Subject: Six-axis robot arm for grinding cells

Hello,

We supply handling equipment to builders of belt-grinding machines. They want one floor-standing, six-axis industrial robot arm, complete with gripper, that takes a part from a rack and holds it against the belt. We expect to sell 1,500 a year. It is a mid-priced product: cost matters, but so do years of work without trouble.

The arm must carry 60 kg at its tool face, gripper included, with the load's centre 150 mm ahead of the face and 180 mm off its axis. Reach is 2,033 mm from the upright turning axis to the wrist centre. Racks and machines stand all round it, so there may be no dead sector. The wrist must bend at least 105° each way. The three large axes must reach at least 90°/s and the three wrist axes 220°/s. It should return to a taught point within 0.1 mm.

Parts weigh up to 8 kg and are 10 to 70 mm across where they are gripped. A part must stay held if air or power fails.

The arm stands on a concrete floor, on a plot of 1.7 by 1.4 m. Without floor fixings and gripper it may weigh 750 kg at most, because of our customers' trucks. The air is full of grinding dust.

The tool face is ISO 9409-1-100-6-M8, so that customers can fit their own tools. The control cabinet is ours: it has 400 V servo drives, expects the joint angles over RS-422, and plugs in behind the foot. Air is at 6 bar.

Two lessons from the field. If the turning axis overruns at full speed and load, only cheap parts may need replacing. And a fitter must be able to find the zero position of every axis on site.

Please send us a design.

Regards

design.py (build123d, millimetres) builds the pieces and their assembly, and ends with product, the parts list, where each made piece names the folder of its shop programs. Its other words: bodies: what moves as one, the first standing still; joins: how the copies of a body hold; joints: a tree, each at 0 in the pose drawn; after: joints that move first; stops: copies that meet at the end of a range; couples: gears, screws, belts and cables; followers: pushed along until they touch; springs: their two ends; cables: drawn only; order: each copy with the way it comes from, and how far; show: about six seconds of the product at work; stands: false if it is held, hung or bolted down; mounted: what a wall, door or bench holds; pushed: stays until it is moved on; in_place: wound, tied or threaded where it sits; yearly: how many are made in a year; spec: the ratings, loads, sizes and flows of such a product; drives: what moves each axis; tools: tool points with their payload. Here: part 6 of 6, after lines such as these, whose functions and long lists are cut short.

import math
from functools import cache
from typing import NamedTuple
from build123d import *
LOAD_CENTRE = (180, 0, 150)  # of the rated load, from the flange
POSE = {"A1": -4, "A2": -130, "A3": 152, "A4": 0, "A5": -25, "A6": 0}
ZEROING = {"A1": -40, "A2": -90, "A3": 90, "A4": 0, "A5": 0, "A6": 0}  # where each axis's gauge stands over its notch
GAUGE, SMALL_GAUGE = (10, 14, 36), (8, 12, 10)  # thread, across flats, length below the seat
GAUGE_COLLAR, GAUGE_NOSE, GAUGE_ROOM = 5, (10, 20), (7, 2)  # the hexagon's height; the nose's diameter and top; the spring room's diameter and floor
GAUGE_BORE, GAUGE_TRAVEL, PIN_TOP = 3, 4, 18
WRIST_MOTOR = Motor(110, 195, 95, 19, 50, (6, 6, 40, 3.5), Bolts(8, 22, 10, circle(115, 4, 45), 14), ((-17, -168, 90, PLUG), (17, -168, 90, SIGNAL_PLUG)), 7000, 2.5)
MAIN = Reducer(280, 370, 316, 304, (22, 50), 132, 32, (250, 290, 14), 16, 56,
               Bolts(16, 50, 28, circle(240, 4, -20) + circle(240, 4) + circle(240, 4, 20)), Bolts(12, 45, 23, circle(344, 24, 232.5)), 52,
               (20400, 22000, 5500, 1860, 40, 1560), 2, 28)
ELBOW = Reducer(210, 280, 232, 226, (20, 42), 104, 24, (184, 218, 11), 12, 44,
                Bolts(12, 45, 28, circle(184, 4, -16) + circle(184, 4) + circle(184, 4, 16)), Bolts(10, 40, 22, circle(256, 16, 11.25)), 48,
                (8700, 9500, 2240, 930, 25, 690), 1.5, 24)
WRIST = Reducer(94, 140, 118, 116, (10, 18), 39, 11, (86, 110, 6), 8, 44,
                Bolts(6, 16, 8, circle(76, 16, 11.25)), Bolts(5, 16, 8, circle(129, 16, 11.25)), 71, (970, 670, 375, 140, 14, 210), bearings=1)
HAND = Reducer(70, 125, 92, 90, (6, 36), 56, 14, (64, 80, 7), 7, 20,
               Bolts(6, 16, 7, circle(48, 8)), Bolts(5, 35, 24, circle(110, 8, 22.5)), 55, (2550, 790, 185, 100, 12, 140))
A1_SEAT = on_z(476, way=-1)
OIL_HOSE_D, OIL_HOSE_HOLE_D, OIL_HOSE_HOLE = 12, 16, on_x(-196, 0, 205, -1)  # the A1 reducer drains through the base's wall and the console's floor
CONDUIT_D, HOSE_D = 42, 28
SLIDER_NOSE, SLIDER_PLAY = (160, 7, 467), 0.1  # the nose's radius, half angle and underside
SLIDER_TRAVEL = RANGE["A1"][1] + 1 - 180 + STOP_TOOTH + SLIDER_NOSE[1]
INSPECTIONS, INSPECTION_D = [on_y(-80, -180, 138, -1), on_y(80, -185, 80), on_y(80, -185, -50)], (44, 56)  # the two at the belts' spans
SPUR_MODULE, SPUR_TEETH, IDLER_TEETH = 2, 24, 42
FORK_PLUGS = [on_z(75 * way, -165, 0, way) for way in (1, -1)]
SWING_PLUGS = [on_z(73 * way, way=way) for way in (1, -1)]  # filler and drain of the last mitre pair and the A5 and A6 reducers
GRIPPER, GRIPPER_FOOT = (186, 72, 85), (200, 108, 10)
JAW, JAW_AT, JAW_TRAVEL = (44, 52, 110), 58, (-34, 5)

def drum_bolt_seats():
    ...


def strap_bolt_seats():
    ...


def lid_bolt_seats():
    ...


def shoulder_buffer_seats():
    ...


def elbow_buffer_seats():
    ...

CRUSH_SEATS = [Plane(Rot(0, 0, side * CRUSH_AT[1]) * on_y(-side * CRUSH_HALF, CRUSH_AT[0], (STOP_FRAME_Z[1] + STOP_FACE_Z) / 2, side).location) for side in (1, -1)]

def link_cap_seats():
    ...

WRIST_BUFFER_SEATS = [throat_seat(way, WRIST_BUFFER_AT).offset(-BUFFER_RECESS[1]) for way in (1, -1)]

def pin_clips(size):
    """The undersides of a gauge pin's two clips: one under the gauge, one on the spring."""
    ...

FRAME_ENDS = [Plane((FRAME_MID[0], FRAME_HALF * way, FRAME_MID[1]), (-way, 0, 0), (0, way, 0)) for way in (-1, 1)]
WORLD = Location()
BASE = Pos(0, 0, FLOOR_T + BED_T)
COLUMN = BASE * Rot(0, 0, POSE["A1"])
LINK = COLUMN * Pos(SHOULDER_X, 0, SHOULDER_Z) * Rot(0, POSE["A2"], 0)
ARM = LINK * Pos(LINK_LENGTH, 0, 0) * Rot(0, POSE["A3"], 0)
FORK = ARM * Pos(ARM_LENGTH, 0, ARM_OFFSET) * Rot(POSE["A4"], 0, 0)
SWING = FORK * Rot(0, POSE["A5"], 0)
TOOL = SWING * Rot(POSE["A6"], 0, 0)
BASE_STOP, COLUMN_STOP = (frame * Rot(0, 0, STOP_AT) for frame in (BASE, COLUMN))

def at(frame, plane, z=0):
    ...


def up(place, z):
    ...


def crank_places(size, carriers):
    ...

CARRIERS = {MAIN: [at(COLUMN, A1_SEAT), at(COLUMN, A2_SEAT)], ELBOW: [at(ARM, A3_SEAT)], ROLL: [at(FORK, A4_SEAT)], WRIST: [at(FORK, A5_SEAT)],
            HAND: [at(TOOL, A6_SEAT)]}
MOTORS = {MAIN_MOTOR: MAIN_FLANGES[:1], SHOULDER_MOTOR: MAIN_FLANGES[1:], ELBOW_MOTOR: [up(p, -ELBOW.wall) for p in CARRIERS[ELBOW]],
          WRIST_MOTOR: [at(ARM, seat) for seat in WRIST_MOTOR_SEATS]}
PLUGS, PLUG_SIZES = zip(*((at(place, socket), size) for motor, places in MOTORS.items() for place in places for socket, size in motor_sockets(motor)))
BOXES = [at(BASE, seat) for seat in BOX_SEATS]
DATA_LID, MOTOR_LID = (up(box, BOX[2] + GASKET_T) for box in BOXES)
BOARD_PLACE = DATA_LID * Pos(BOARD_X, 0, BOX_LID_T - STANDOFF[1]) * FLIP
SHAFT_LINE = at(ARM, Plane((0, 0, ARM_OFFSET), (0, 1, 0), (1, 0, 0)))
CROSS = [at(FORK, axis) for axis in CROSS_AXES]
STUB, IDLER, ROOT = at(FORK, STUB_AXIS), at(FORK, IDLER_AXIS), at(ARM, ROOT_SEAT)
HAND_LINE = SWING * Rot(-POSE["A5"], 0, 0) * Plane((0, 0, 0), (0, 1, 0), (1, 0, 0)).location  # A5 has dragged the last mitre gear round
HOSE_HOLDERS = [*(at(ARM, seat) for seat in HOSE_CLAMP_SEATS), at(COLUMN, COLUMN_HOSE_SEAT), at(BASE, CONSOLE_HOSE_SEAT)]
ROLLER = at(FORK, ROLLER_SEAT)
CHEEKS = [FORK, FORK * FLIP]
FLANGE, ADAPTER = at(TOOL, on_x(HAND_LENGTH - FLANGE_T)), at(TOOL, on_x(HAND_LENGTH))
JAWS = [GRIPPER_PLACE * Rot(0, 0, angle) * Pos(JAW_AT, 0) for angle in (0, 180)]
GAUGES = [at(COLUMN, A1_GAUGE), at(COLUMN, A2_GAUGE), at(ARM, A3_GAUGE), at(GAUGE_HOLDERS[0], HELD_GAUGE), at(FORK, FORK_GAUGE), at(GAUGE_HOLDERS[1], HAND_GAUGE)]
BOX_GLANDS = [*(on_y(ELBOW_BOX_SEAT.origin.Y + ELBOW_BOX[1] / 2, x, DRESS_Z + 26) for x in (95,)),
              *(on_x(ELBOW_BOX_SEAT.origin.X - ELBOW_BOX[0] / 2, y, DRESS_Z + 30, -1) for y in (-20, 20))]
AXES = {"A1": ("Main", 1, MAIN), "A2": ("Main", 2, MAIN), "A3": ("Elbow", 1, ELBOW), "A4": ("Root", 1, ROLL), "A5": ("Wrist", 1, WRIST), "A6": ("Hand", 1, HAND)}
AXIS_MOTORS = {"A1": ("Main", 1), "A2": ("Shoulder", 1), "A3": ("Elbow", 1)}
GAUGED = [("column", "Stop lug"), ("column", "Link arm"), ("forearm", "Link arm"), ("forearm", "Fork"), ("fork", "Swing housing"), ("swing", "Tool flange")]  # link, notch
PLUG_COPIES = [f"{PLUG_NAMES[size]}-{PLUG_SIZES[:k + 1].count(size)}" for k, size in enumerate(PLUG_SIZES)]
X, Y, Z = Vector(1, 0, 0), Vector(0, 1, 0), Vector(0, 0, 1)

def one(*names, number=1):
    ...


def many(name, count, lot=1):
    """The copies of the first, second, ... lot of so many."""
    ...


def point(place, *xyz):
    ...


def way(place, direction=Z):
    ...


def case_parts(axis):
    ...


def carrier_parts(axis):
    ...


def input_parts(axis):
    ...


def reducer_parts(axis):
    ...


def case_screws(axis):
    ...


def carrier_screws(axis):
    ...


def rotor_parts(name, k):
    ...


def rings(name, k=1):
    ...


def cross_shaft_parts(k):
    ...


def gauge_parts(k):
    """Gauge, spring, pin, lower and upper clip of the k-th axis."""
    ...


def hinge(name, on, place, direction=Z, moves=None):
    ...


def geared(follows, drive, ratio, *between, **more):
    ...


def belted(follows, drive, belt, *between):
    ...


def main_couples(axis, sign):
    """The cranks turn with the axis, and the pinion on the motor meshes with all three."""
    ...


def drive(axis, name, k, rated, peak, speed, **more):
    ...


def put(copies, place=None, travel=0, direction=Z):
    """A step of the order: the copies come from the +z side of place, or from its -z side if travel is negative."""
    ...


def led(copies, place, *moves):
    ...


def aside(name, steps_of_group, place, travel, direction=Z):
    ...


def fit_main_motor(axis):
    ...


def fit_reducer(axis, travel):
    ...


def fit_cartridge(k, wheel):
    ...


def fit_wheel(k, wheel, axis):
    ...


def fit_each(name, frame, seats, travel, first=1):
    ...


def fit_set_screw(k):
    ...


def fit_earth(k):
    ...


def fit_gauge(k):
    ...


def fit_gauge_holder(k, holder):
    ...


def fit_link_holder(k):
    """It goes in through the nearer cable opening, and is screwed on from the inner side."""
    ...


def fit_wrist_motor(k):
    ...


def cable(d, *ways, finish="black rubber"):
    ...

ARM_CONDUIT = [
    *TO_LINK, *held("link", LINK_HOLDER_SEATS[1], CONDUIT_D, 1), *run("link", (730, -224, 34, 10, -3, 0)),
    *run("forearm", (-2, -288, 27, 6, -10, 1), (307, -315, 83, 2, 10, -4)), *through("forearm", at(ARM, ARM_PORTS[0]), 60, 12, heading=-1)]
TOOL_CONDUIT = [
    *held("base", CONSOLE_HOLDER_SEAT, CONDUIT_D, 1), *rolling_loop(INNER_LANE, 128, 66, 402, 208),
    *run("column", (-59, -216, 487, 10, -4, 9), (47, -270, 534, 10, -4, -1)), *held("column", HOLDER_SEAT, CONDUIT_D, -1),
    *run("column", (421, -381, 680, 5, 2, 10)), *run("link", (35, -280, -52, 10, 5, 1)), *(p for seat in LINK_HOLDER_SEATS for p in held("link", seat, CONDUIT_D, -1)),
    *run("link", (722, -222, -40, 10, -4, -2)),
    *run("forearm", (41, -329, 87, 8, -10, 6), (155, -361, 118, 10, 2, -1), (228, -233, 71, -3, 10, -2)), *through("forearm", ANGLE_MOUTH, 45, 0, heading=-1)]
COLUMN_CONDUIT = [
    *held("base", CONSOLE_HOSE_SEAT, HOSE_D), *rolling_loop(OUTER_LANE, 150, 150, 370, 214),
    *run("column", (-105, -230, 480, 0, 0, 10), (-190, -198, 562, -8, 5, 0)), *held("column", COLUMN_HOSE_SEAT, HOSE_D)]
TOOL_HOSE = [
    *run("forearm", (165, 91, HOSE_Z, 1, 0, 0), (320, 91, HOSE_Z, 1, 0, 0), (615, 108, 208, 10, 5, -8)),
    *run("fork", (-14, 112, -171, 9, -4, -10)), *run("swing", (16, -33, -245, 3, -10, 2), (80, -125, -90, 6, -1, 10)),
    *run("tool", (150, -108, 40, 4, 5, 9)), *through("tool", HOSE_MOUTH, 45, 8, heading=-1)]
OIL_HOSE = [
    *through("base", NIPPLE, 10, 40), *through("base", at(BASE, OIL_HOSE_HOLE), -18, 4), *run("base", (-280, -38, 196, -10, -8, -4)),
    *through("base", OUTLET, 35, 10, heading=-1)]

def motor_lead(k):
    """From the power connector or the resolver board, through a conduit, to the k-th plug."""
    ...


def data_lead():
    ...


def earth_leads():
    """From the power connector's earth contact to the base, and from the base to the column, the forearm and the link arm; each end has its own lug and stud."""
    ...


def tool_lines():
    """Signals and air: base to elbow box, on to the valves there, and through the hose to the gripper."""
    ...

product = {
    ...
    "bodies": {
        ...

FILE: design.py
        "fork": [*one("Fork", "Front bearing outer ring", "Nose bearing outer ring", "Swing bearing inner ring", "Idler bearing inner ring", "Nose cap", "Bearing sleeve",
                      "Seal sleeve", "Stub seal", "Stub bearing outer ring", "Nose circlip", "Cheek belt", "Idler pin", "Idler screw", "Eccentric", "Eccentric screw",
                      "Tension bearing inner ring", "Sleeve shim", "Front circlip"),
                 *many("Bearing sleeve screw", 4), *many("Cartridge shim", 3),
                 "End washer-5", *gauge_parts(5)[:2], *many("Oil plug", 2), *many("Wrist buffer", 2), *many("Cartridge seal", 3), *many("Cartridge O-ring", 3),
                 *many("Cartridge", 3), *many("Cartridge screw", 12), *many("Cartridge bearing outer ring", 6), *many("Cheek gasket", 2), *many("Cheek cover", 2),
                 *many("Cover screw", 18), *case_parts("A4"), *case_screws("A4"), *carrier_parts("A5"), *carrier_screws("A5")],
        "swing": [*one("Swing housing", "Swing bearing outer ring", "Swing seal", "Leaning holder"), *many("Gauge holder screw", 2, 2), *many("Gauge holder dowel", 2, 2),
                  *gauge_parts(6)[:2], *many("Oil plug", 2, 5), *case_parts("A5"), *case_screws("A5"), *case_parts("A6"), *case_screws("A6")],
        "tool": [*one("Tool flange", "Flange dowel", "Hand cap", "Adapter", "Tool frame", "Face plate", "Tool box", "Tool box lid", "Gripper valve", "Holding valve", "Dial fitting",
                      "Pressure gauge", "Gripper body", "Hose fitting", "Hose locknut"),
                 *many("Flange screw", 6), *many("Tool cover", 2), *many("Tool cover screw", 8), *many("Tool lid screw", 4), *many("Tool box screw", 2), *many("Tool box nut", 2),
                 *many("Valve screw", 4), *many("Gripper screw", 4), *many("Gripper dowel", 2), *many("Air fitting", 2), *carrier_parts("A6"), *carrier_screws("A6")],
        "upper jaw": one("Gripper jaw", "Finger") + many("Finger screw", 2) + many("Finger dowel", 2),
        "lower jaw": one("Gripper jaw", "Finger", number=2) + many("Finger screw", 2, 2) + many("Finger dowel", 2, 2),
        "A1 stop": one("Stop slider") + many("Crush sleeve", 2) + many("Stop buffer", 2),
        **{f"{axis} pin": gauge_parts(k)[2:] for k, axis in enumerate(AXES, 1)},
        **{f"{axis} crank {n + 1}": [crank] for axis in ("A1", "A2", "A3") for n, crank in enumerate(input_parts(axis))},
        **{f"{axis} rotor": rotor_parts(*AXIS_MOTORS[axis]) + one(f"{name} pinion", f"{name} pinion screw", number=k) for axis, (name, k, size) in AXES.items() if size.module},
        "A4 shaft": [*one("A4 shaft", "A4 pulley", "Rear bearing inner ring", "Hub bearing inner ring", "Pulley bearing outer ring", "Neck bearing outer ring", "Tube seal"),
                     "Key-1", *input_parts("A4")],
        "A4 rotor": [*rotor_parts("Wrist", 1), "Motor pulley-1", "Set screw-1"],
        "A5 input": ["A5 stub-1", "Stub bearing inner ring-1", "Key-3", "Cheek pulley-2", *one("Short key", "End washer", "End screw", number=4), *input_parts("A5")],
        "A5 cross shaft": [*cross_shaft_parts(1), "Cheek pulley-1"],
        "A5 shaft": [*one("A5 shaft", "A5 pulley", "A5 bevel gear", "Rod seal", "Front bearing inner ring", "Pulley bearing inner ring", "Neck bearing inner ring"),
                     *many("Circlip", 2), *many("Rod bearing", 2), "Key-2", "Set screw-3"],
        "A5 rotor": [*rotor_parts("Wrist", 2), "Motor pulley-2", "Set screw-2"],
        "A5 roller": one("Tension bearing outer ring"),
        "A6 drag": one("Hand reducer needle cage"),
        "A6 input": ["A6 bevel gear-2", "Gear shim-2", "Rod key-2", "Set screw-5", *input_parts("A6")],
        "A6 centre shaft": [*cross_shaft_parts(3), "Spur gear-2"],
        "A6 idler": one("Idler gear", "Idler bearing outer ring"),
        "A6 cross shaft": [*cross_shaft_parts(2), "Spur gear-1"],
        "A6 rotor": [*one("A6 shaft", "A6 bevel gear", "Coupling", "Nose bearing inner ring", "Rod key", "Gear shim"), *many("Rod circlip", 3), "Set screw-4", "Set screw-6",
                     *rotor_parts("Wrist", 3)],
    },
    # Keys and splines carry the torque of the pulleys, the coupling and the reducer inputs. With its twelve screws out, the wrist pulls off with its three shafts.
    # Pinion, shaft-end, idler, cartridge, eccentric and set screws go in with thread locker, and the wrist's flanges with sealant; no join names these
    "joins": [[*pair, "press"] for pair in (
        *((dowel, "Bed plate-1") for dowel in many("Base dowel", 2)), ("Flange dowel-1", "Tool flange-1"), *((post, "Data lid-1") for post in many("Standoff", 4)),
        ("Data grommet-1", "Connector box-1"), ("Power grommet-1", "Connector box-2"), ("Tension bearing inner ring-1", "Eccentric-1"),
        *((plug, "Forearm-1") for plug in many("Sealing plug", 6)),
        *((cap, "Forearm-1") for cap in many("Inspection cap", 3)), *((dowel, "Tool frame-1") for dowel in many("Gripper dowel", 2)),
        *((dowel, f"Gripper jaw-{k}") for k in (1, 2) for dowel in many("Finger dowel", 2, k)),
        ("Nose cap-1", "Fork-1"), ("Hand cap-1", "Hand reducer carrier-1"), ("Root seal-1", "Wrist root-1"), ("Seal sleeve-1", "Fork-1"), ("Stub seal-1", "Seal sleeve-1"),
        ("Tube seal-1", "Root reducer input-1"), ("Rod seal-1", "A5 shaft-1"), ("Swing seal-1", "Swing housing-1"), ("Idler pin-1", "Fork-1"),
        ("A4 shaft-1", "Root reducer input-1"), ("A5 stub-1", "Wrist reducer input-1"), *((bearing, "A5 shaft-1") for bearing in many("Rod bearing", 2)),
        *((sleeve, "Stop slider-1") for sleeve in many("Crush sleeve", 2)),
        *((dowel, housing) for k, housing in enumerate(one("Wrist root", "Swing housing"), 1) for dowel in many("Gauge holder dowel", 2, k)),
        *(pair for name, *seats in (("Rear", "A4 pulley", "Forearm"), ("Hub", "A4 pulley", "Forearm"), ("Pulley", "A5 pulley", "A4 pulley"), ("Neck", "A5 pulley", "A4 pulley"),
                                    ("Nose", "A6 shaft", "Fork"), ("Stub", "A5 stub", "Seal sleeve"), ("Front", "A5 shaft", "Bearing sleeve"))
          for pair in zip(rings(name), one(*seats))),
        ("Swing bearing outer ring-1", "Swing housing-1"), ("Idler bearing outer ring-1", "Idler gear-1"),
        ("Swing bearing inner ring-1", "Cartridge-3"),
        *((copy, f"Cartridge-{k}") for k in (1, 2, 3) for copy in (*many("Cartridge bearing outer ring", 2, k), f"Cartridge seal-{k}")))]
    + [[*pair, "snap"] for pair in (
        *((clip, "A5 shaft-1") for clip in many("Circlip", 2)), *((clip, "A6 shaft-1") for clip in many("Rod circlip", 3)), ("Nose circlip-1", "Fork-1"),
        ("Front circlip-1", "Bearing sleeve-1"), ("Rear circlip-1", "Forearm-1"),
        *((clip, gauge_parts(k)[2]) for k in range(1, 7) for clip in gauge_parts(k)[3:]), *((cap, "Link arm-1") for cap in many("Link cap", 2)))],
    "joints": [
        hinge("A1", "base", up(BASE, A1_SEAT.origin.Z), Z, "column"), hinge("A2", "column", LINK, Y, "link"), hinge("A3", "link", ARM, Y, "forearm"),
        hinge("A4", "forearm", FORK, X, "fork"), hinge("A5", "fork", FORK, Y, "swing"), hinge("A6", "swing", ADAPTER, Z, "tool"),
        *({"name": name, "type": "slide", "on": "tool", "moves": moves, "at": point(jaw, 0, 0, GRIPPER[2] - 14), "axis": way(jaw, X), "range": list(JAW_TRAVEL)}
          for name, moves, jaw in zip(("grip", "lower jaw"), ("upper jaw", "lower jaw"), JAWS)),
        *(joint for axis, on, carrier in zip(("A1", "A2", "A3"), ("column", "column", "forearm"), CARRIERS[MAIN] + CARRIERS[ELBOW])
          for joint in (hinge(f"{axis} rotor", on, carrier), *(hinge(f"{axis} crank {n + 1}", on, place) for n, place in enumerate(crank_places(AXES[axis][2], [carrier]))))),
        {**hinge("A1 stop", "column", up(COLUMN, SLIDER_NOSE[2])), "range": [-SLIDER_TRAVEL, SLIDER_TRAVEL]},
        *({"name": f"{axis} pin", "type": "slide", "on": on, "moves": f"{axis} pin", "at": point(place), "axis": way(place, -Z), "range": [0, GAUGE_TRAVEL],
           "after": {axis: ZEROING[axis] - POSE[axis]}} for axis, place, (on, _) in zip(AXES, GAUGES, GAUGED)),
        hinge("A4 shaft", "forearm", SHAFT_LINE), hinge("A4 rotor", "forearm", MOTORS[WRIST_MOTOR][0]),
        hinge("A5 input", "fork", STUB), hinge("A5 cross shaft", "fork", CROSS[0]), hinge("A5 shaft", "fork", SHAFT_LINE), hinge("A5 rotor", "forearm", MOTORS[WRIST_MOTOR][1]),
        hinge("A5 roller", "fork", ROLLER),
        # The last mitre pair is a differential: the A6 input's turn is the sum of what A5 drags it round and what its motor gives.
        hinge("A6 drag", "swing", HAND_LINE), hinge("A6 input", "A6 drag", HAND_LINE),
        hinge("A6 centre shaft", "fork", CROSS[2]), hinge("A6 idler", "fork", IDLER), hinge("A6 cross shaft", "fork", CROSS[1]), hinge("A6 rotor", "fork", SHAFT_LINE),
    ],
    "stops": [
        *({"joint": "grip", "at": end, "between": ["Gripper jaw-1", "Gripper body-1"]} for end in JAW_TRAVEL),
        *({"joint": "A1 stop", "at": side * SLIDER_TRAVEL, "between": [buffer, "Stop frame-1"]} for side, buffer in zip((1, -1), many("Stop buffer", 2))),
        *({"joint": f"A{k} pin", "at": end, "between": pair} for k, (_, notched) in enumerate(GAUGED, 1)
          for end, pair in ((0, [gauge_parts(k)[3], gauge_parts(k)[0]]), (GAUGE_TRAVEL, [gauge_parts(k)[2], f"{notched}-1"])))],
    "followers": [{"joint": "A1 stop", "between": ["Stop slider-1", "Stop lug-1"], "pushed": True}],
    "springs": [{"copy": f"Gauge spring-{k}", "from": [on, point(place, 0, 0, GAUGE_ROOM[1])], "to": [f"A{k} pin", point(place, 0, 0, pin_clips(GAUGE)[1])]}
                for k, (place, (on, _)) in enumerate(zip(GAUGES, GAUGED), 1)],
    "couples": [
        *main_couples("A1", 1), *main_couples("A2", -1), *main_couples("A3", 1),
        geared("A4 shaft", "A4", WRIST.ratio, "Root reducer input-1", "Root reducer case-1", unit=True),
        belted("A4 rotor", "A4 shaft", "A4 belt-1", "Motor pulley-1", "A4 pulley-1"),
        geared("A5 input", "A5", WRIST.ratio, "Wrist reducer input-1", "Wrist reducer case-1", unit=True),
        belted("A5 cross shaft", "A5 input", "Cheek belt-1", "Cheek pulley-1", "Cheek pulley-2"),
        geared("A5 shaft", "A5 cross shaft", 1, "A5 bevel gear-1", "Bevel shaft-1"),
        belted("A5 rotor", "A5 shaft", "A5 belt-1", "Motor pulley-2", "A5 pulley-1"),
        geared("A6 drag", "A5", -1, "A6 bevel gear-2", "Bevel shaft-3"),
        geared("A6 input", "A6", -HAND.ratio, "Hand reducer input-1", "Hand reducer carrier-1", unit=True),
        geared("A6 centre shaft", "A6 input", -1, "Bevel shaft-3", "A6 bevel gear-2"),
        geared("A6 idler", "A6 centre shaft", -SPUR_TEETH / IDLER_TEETH, "Idler gear-1", "Spur gear-2"),
        geared("A6 cross shaft", "A6 idler", -IDLER_TEETH / SPUR_TEETH, "Spur gear-1", "Idler gear-1"),
        geared("A6 rotor", "A6 cross shaft", 1, "A6 bevel gear-1", "Bevel shaft-2"),
        geared("lower jaw", "grip", 1, "Gripper jaw-2", "Gripper jaw-1", unit=True),
    ],
    "drives": [
        drive("A1", "Main", 1, 3500, 7900, 128), drive("A2", "Shoulder", 1, 3500, 7900, 102), drive("A3", "Elbow", 1, 1560, 3900, 128), drive("A4", "Wrist", 1, 265, 600, 260),
        drive("A5", "Wrist", 2, 265, 600, 245, **{"with": "A4"}),
        drive("A6", "Wrist", 3, 120, 250, 322, **{"with": "A4"}),  # it turns with A5 as well
        {"joint": "grip", "by": ["Gripper body-1", "Gripper jaw-1"], "rated": 900, "peak": 900, "speed": 100},
    ],
    # The gripper is the cell's. Half of what its friction holds is 9 kg at rest; against the belt's pull it still needs fingers shaped to each part.
    "tools": [{"on": "Tool flange-1", "at": point(ADAPTER, *LOAD_CENTRE), "payload_kg": 60}],
    # The cabinet, with the drives and the stop circuit, is left out; its cables plug into the base's two boxes.
    # Rails:  6 x three-phase 0-400 V from the cabinet's servo drives, through the power connector (690 V; 40 A a pole for A1 - A3, 10 A for the rest)
    #         24 V, 6 A for the brakes, from the cabinet's brake outputs, through the power connector
    #         24 V, 0.5 A for the resolver board, through Data connector-1; the board makes 12, 5 and 3.3 V of it
    #         24 V, 0.5 A for the valves, through Data connector-2; air at 6 bar through the air inlet
    # Motors: A1, A2   drives 1, 2   17 A, 40 A for 2 s   4 x 2.5 mm2 and a brake pair   column conduit, M40 plugs of 70 A
    #                  drive 2 holds its motor, which would take 23 A at stall, to the same limits
    #         A3       drive 3       11 A, 24 A for 2 s   4 x 2.5 mm2 and a brake pair   arm conduit, M23 plug of 30 A
    #         A4 - A6  drives 4 - 6   4 A,  9 A for 2 s   4 x 1 mm2 and a brake pair     arm conduit, M23 plugs of 30 A
    # Guard:  the mains fuses, the 24 V fuses and each motor's overload and over-temperature trip are in the cabinet
    # Earth:  power connector to a stud on the base, and from three more to the column's, the link arm's and the forearm's; each motor has its own core
    # Resolvers and winding sensors: J1 - J6 of the resolver board, each with its own exciter and converter, four screened pairs to an M17 plug; RS-422 to the cabinet
    # Valves: cabinet outputs, tool conduit to the elbow box; from there to the valve terminal and, by hose and tool box, to the gripper valve;
    #         the holding valve's pressure switch reports back the same way
    # Stop:   the two-channel stop buttons on cabinet and pendant cut the drives and the brake rail; the springs then close all six brakes
    # Air:    inlet, tool conduit, regulator, valve terminal, hose, gripper valve, holding valve, both ports of the gripper, which stay shut when the air fails; without 24 V the gripper valve's spring sets it to grip;
    #         its tubes, and the drain hose of the A1 reducer, are listed as cables
    # The tool hose is the cell's, and allows A4 and A6 about half a turn each way; the ranges are those of the bare robot
    "cables": [cable(CONDUIT_D, ARM_CONDUIT), cable(CONDUIT_D, TOOL_CONDUIT), cable(HOSE_D, COLUMN_CONDUIT), cable(HOSE_D, TOOL_HOSE), cable(OIL_HOSE_D, OIL_HOSE),
               *map(motor_lead, range(len(PLUGS))), data_lead(), *earth_leads(), *tool_lines()],
    "order": [
        # Floor plates and base
        put("Floor plate-1"), put(many("Anchor", 6), WORLD, 40), put("Bed plate-1", WORLD, 60), put(many("Bed screw", 8), WORLD, 50), put(many("Base dowel", 2), WORLD, 30),
        put("Earth bolt-1", WORLD, 30), put("Base-1", WORLD, 60), put(many("Base screw", 6), WORLD, 460), *(step for k in (4, 5, 6, 7) for step in fit_earth(k)),
        *fit_reducer("A1", 140),
        put("Stop lug-1", WORLD, 40), put(many("Stop lug screw", 6), WORLD, 80),
        *aside("console", [
            put("Console-1"), put(many("Connector box", 2), BOXES[0], 30), put(many("Box screw", 8), BOXES[0], -280), put(many("Box gasket", 2), BOXES[0], 20),
            put(["Data grommet-1", "Power grommet-1"], BOXES[0], 100), put(["Conduit holder-2", "Hose holder-4"], WORLD, 150),
            put("Oil outlet-1", WORLD, 150), put("Connector locknut-3", WORLD, -20), put("Oil plug-12", WORLD, -20),
            put(many("Holder screw", 2, 2) + many("Hose holder screw", 2, 4), WORLD, 150),
            *aside("data lid", [put("Data lid-1"), put(many("Standoff", 4), DATA_LID, 20), put("Data connector-1", DATA_LID, 20), put("Connector locknut-1", DATA_LID, -20),
                                put("Resolver board-1", BOARD_PLACE, 20), put(many("Board screw", 4), BOARD_PLACE, 20)], DATA_LID, 40),
            *aside("motor lid", [put("Motor lid-1"), put(["Data connector-2", "Air inlet-1"], MOTOR_LID, 40), put(["Connector locknut-2", "Gland locknut-4"], MOTOR_LID, -20),
                                 put("Power connector-1", MOTOR_LID, 40), put(many("Connector screw", 4), MOTOR_LID, 40)], MOTOR_LID, 40),
            put(many("Box lid screw", 8), MOTOR_LID, 40),
        ], WORLD, -120, X),
        put(many("Console screw", 4), WORLD, 420), put("Console lid-1", WORLD, 60),
        *(put(many("Console lid screw", 2, k + 1), at(BASE, seat), 20) for k, seat in enumerate(lid_bolt_seats())),
        # Column
        put("Main O-ring-1", WORLD, 20),
        *aside("column", [put("Column-1"),
                          *aside("slider", [put("Stop slider-1"), *fit_each("Crush sleeve", COLUMN_STOP, CRUSH_SEATS, 20),
                                            *fit_each("Stop buffer", COLUMN_STOP, CRUSH_SEATS, 20)], WORLD, -40),
                          put("Stop frame-1", WORLD, -60), put(many("Stop frame screw", 10), WORLD, -60)], WORLD, 60),
        *fit_main_motor("A1"), *fit_each("Shoulder buffer", COLUMN, shoulder_buffer_seats(), 60),
        put("Slot cover-1", WORLD, 30), put(many("Slot cover screw", 3), WORLD, 100), put("Conduit holder-1", WORLD, 40), put(many("Holder screw", 2), WORLD, 80),
        put("Blanking stud-1", WORLD, 40), *fit_gauge(1), *fit_earth(1), *(put(copies, HOSE_HOLDERS[2], 60) for copies in ("Hose holder-3", many("Hose holder screw", 2, 3))),
        # Link arm and forearm
        *aside("link arm", [put("Link arm-1"), *fit_each("Link cap", LINK, link_cap_seats(), 30), *fit_reducer("A2", 140), *fit_reducer("A3", 120),
                            *fit_link_holder(1), *fit_link_holder(2), put("Lead gland-4", LINK, 20, Y), *fit_earth(3),
                            put("Main O-ring-2", LINK, 20, Y), put("Elbow O-ring-1", LINK, 20, Y)], LINK, -60, Y),
        *fit_main_motor("A2"), *fit_gauge(2),
        *aside("forearm", [put("Forearm-1"), *fit_each("Elbow buffer", ARM, elbow_buffer_seats(), 30), put(["Conduit fitting-1", *many("Sealing plug", 3)], ARM, -50, Y),
                           put(many("Sealing plug", 3, 2), ARM, 30, Y)], ARM, 80, Y),
        *fit_main_motor("A3"), *fit_gauge(3),
        # The two shaft pulleys get their bearings on a bench, and go in through the forearm's rear wall
        *aside("shaft pulleys", [put("A4 pulley-1"), put(rings("Rear"), SHAFT_LINE, 80), put(rings("Hub"), SHAFT_LINE, 30), put(rings("Neck"), SHAFT_LINE, -90),
                                 put(rings("Pulley"), SHAFT_LINE, -60), put("A5 pulley-1", SHAFT_LINE, -90)], SHAFT_LINE, -160),
        put("Rear circlip-1", SHAFT_LINE, -90),
        # The wrist is built on a bench, with its three long shafts. Its A5 spline enters 12 mm before the A4 spline,
        # and each pulley is rocked by hand through the open motor bore until its spline slips in
        *aside("wrist", [
            put("Fork-1"), put(rings("Nose"), SHAFT_LINE, 200), put("Nose circlip-1", SHAFT_LINE, 200), *fit_each("Wrist buffer", FORK, WRIST_BUFFER_SEATS, 80),
            *aside("A6 shaft", [put("A6 shaft-1"), put("Rod circlip-1", SHAFT_LINE, 90), put("Gear shim-1", SHAFT_LINE, 90), put("Rod key-1", SHAFT_LINE, 20, X),
                                put("A6 bevel gear-1", SHAFT_LINE, 90), fit_set_screw(4), put("Rod circlip-2", SHAFT_LINE, 20)], SHAFT_LINE, -240),
            put("Rod circlip-3", SHAFT_LINE, 200), put("Nose cap-1", SHAFT_LINE, 200),
            *aside("A5 shaft", [
                put("A5 shaft-1"), put("Rod bearing-1", SHAFT_LINE, -160), put("Rod bearing-2", SHAFT_LINE, 30), put("Rod seal-1", SHAFT_LINE, 20), put("Circlip-1", SHAFT_LINE, 80),
                *aside("bearing sleeve", [put("Bearing sleeve-1"), *(put(copies, SHAFT_LINE, 30) for copies in (rings("Front"), "Front circlip-1", "Sleeve shim-1"))], SHAFT_LINE, 80),
                led("Key-2", SHAFT_LINE, (4, 0, 0), (0, 0, 60)), put("A5 bevel gear-1", SHAFT_LINE, 60), fit_set_screw(3), put("Circlip-2", SHAFT_LINE, 40),
            ], SHAFT_LINE, -830),
            put(many("Bearing sleeve screw", 4), SHAFT_LINE, -80),
            *aside("A4 reducer", [put(reducer_parts("A4")), put("Tube seal-1", SHAFT_LINE, 40)], SHAFT_LINE, -720), put(case_screws("A4"), SHAFT_LINE, -80),
            *aside("A4 shaft", [put("A4 shaft-1"), put("Key-1", SHAFT_LINE, 20, X)], SHAFT_LINE, -720),
            put("Wrist root-1", SHAFT_LINE, -700), put(carrier_screws("A4"), SHAFT_LINE, -60), put("Root seal-1", SHAFT_LINE, -690),
            *aside("swing", [
                put("Swing housing-1"), put("Swing seal-1", SWING, 130, Y), put(rings("Swing"), SWING, 120, Y), *fit_reducer("A5", 50),
                *aside("A6 reducer", [put(reducer_parts("A6")), put("Gear shim-2", HAND_LINE, -30), put("Rod key-2", HAND_LINE, 20, X),
                                      put("A6 bevel gear-2", HAND_LINE, -30), fit_set_screw(5)], HAND_LINE, 120),
                put(case_screws("A6"), HAND_LINE, 60), put("Hand cap-1", HAND_LINE, 20), put("Tool flange-1", HAND_LINE, 20), put(carrier_screws("A6"), HAND_LINE, 40),
                put("Flange dowel-1", HAND_LINE, 20),
            ], FORK, 190, X),
            put("Seal sleeve-1", STUB, 40), put(carrier_screws("A5"), STUB, 40),
            *aside("A5 stub", [put("A5 stub-1"), put("Key-3", STUB, 20, X), put("Short key-4", STUB, 20, X)], STUB, 70), put("Stub seal-1", STUB, 40),
            put(rings("Stub"), STUB, 40), *fit_wheel(4, "Cheek pulley-2", STUB), *fit_cartridge(1, "Cheek pulley-1"),
            {"put": ["Cheek belt-1"], "in_place": "wound"},  # an endless belt, slid on together with its pulleys
            *aside("roller", [put("Eccentric-1"), put(rings("Tension"), ROLLER, 20)], ROLLER, 30), put("Eccentric screw-1", ROLLER, 40),
            *fit_cartridge(2, "Spur gear-1"), *fit_cartridge(3, "Spur gear-2"), put("Idler pin-1", IDLER, 30),
            *aside("idler", [put("Idler gear-1"), put(rings("Idler"), IDLER, 20)], IDLER, 30), put("End washer-5", IDLER, 20), put("Idler screw-1", IDLER, 40),
            *(put(copies, cheek, 30, Y) for k, cheek in enumerate(CHEEKS, 1) for copies in (f"Cheek gasket-{k}", f"Cheek cover-{k}", many("Cover screw", 9, k))),
            *fit_each("Oil plug", FORK, FORK_PLUGS, 20), *fit_each("Oil plug", SWING, SWING_PLUGS, 20, 9),
            *fit_gauge_holder(1, "Gauge holder-1"), *fit_gauge(4), *fit_gauge(5), *fit_gauge_holder(2, "Leaning holder-1"), *fit_gauge(6),
        ], SHAFT_LINE, 660),
        put(many("Root screw", 12), ROOT, 100),
        # The belted motors go in with their belts slack, and are levered down in their slots; the spans' pitch is read through the far windows
        *({"put": [belt], "in_place": "wound"} for belt in one("A4 belt", "A5 belt")),  # endless belts, folded through the motor bores
        *fit_wrist_motor(1), *fit_wrist_motor(2), *fit_wrist_motor(3),
        *fit_each("Inspection cap", ARM, INSPECTIONS, 20), put("Harness tube-1", ARM, 200, Y), put("Harness gland-1", ARM, 30, Y), *fit_earth(2),
        *(put(copy, plug, 20) for copy, plug in zip(PLUG_COPIES, PLUGS)),
        # The drum is closed round the harness
        *aside("far shell", [put("Far shell-1"), put("Drum strap-1", WORLD, -20, X), put("Drum strap-2", WORLD, 20, X),
                             *fit_each("Strap screw", BASE, strap_bolt_seats()[:2], 30)], WORLD, 320, Y),
        *fit_each("Drum screw", BASE, drum_bolt_seats()[3:], 40, 4), put("Near shell-1", WORLD, -320, Y), *fit_each("Drum screw", BASE, drum_bolt_seats()[:3], 40),
        *fit_each("Strap screw", BASE, strap_bolt_seats()[2:], 30, 3),
        # Elbow equipment
        put("Dress plate-1", ARM, 30), put(many("Dress plate screw", 4), ARM, 30),
        *aside("elbow box", [put("Elbow box-1"), put("Angle fitting-1", ARM, -30, Y), led("Angle locknut-1", ARM, (0, 15, 0), (0, 0, 70)),
                             *fit_each("Lead gland", ARM, BOX_GLANDS, 20), put(many("Box drain screw", 2), ARM, 20, X),
                             *(led(f"Gland locknut-{k}", ARM, tuple(seat.z_dir * -15), (0, 0, 60)) for k, seat in enumerate(BOX_GLANDS, 1))], ARM, 40),
        *(put(copies, ARM, 90) for copies in (many("Elbow box screw", 4), "Elbow box lid-1", many("Elbow lid screw", 4), "Valve terminal-1", many("Terminal screw", 4),
                                              "Air regulator-1", many("Regulator screw", 2), many("Hose holder", 2), many("Hose holder screw", 4))),
        # Tool
        put("Adapter-1", ADAPTER, 30),
        *aside("tool frame", [
            put("Tool frame-1"), put("Tool box-1", TOOL, 30), led(many("Tool box screw", 2), TOOL, (0, 0, -25), (0, -70, 0)), put("Hose fitting-1", TOOL, -20, X),
            led(many("Tool box nut", 2), TOOL, (0, 0, 12), (0, -50, 0)), led("Hose locknut-1", TOOL, (15, 0, 0), (0, -70, 0)),
            led("Dial fitting-1", TOOL, (0, 0, 15), (0, 70, 0)), put("Gripper valve-1", TOOL, 70, Y), put("Holding valve-1", TOOL, -70, Y),
            put(many("Valve screw", 4), TOOL, -30), put("Pressure gauge-1", TOOL, -20),
        ], ADAPTER, 60),
        put(many("Flange screw", 6), ADAPTER, 170), put(many("Gripper dowel", 2), ADAPTER, 20), put("Face plate-1", ADAPTER, 30),
        *aside("gripper", [put(["Gripper body-1", *many("Gripper jaw", 2)]), put(many("Air fitting", 2), ADAPTER, -20)], ADAPTER, 30), put(many("Gripper screw", 4), ADAPTER, 120),
        put(many("Finger dowel", 4), ADAPTER, 20), put(many("Finger", 2), ADAPTER, 30), put(many("Finger screw", 4), ADAPTER, 130),
        *(put(copies, at(TOOL, end), 30) for k, end in enumerate(FRAME_ENDS, 1) for copies in (f"Tool cover-{k}", many("Tool cover screw", 4, k))),
        put("Tool box lid-1", TOOL, -30, Y), put(many("Tool lid screw", 4), TOOL, -30, Y),
    ],
    "show": [
        {"move": {"A1": -35, "A2": 70, "A3": -60, "A5": 75, "A6": 90}, "seconds": 1.3}, {"move": {"grip": -28}, "seconds": 0.4},
        {"move": {"A1": 70, "A2": 45, "A3": -55, "A4": 60, "A5": -20, "A6": -60}, "seconds": 1.5},
        {"move": {"A1": 85, "A2": 55, "A3": -68, "A4": -60, "A5": 60, "A6": 120}, "seconds": 1.3},
        {"move": {"A1": 0, "A2": 0, "A3": 0, "A4": 0, "A5": 0, "A6": 0}, "seconds": 1.4}, {"move": {"grip": 0}, "seconds": 0.4},
    ],
    "stands": False,
    "mounted": ["Floor plate-1", *many("Anchor", 6)],
    "spec": {"grams": 665000 + 310000 + 14000, "volts": 400},  # the arm's mass, and estimates of the floor plates and of the tool with its equipment
}
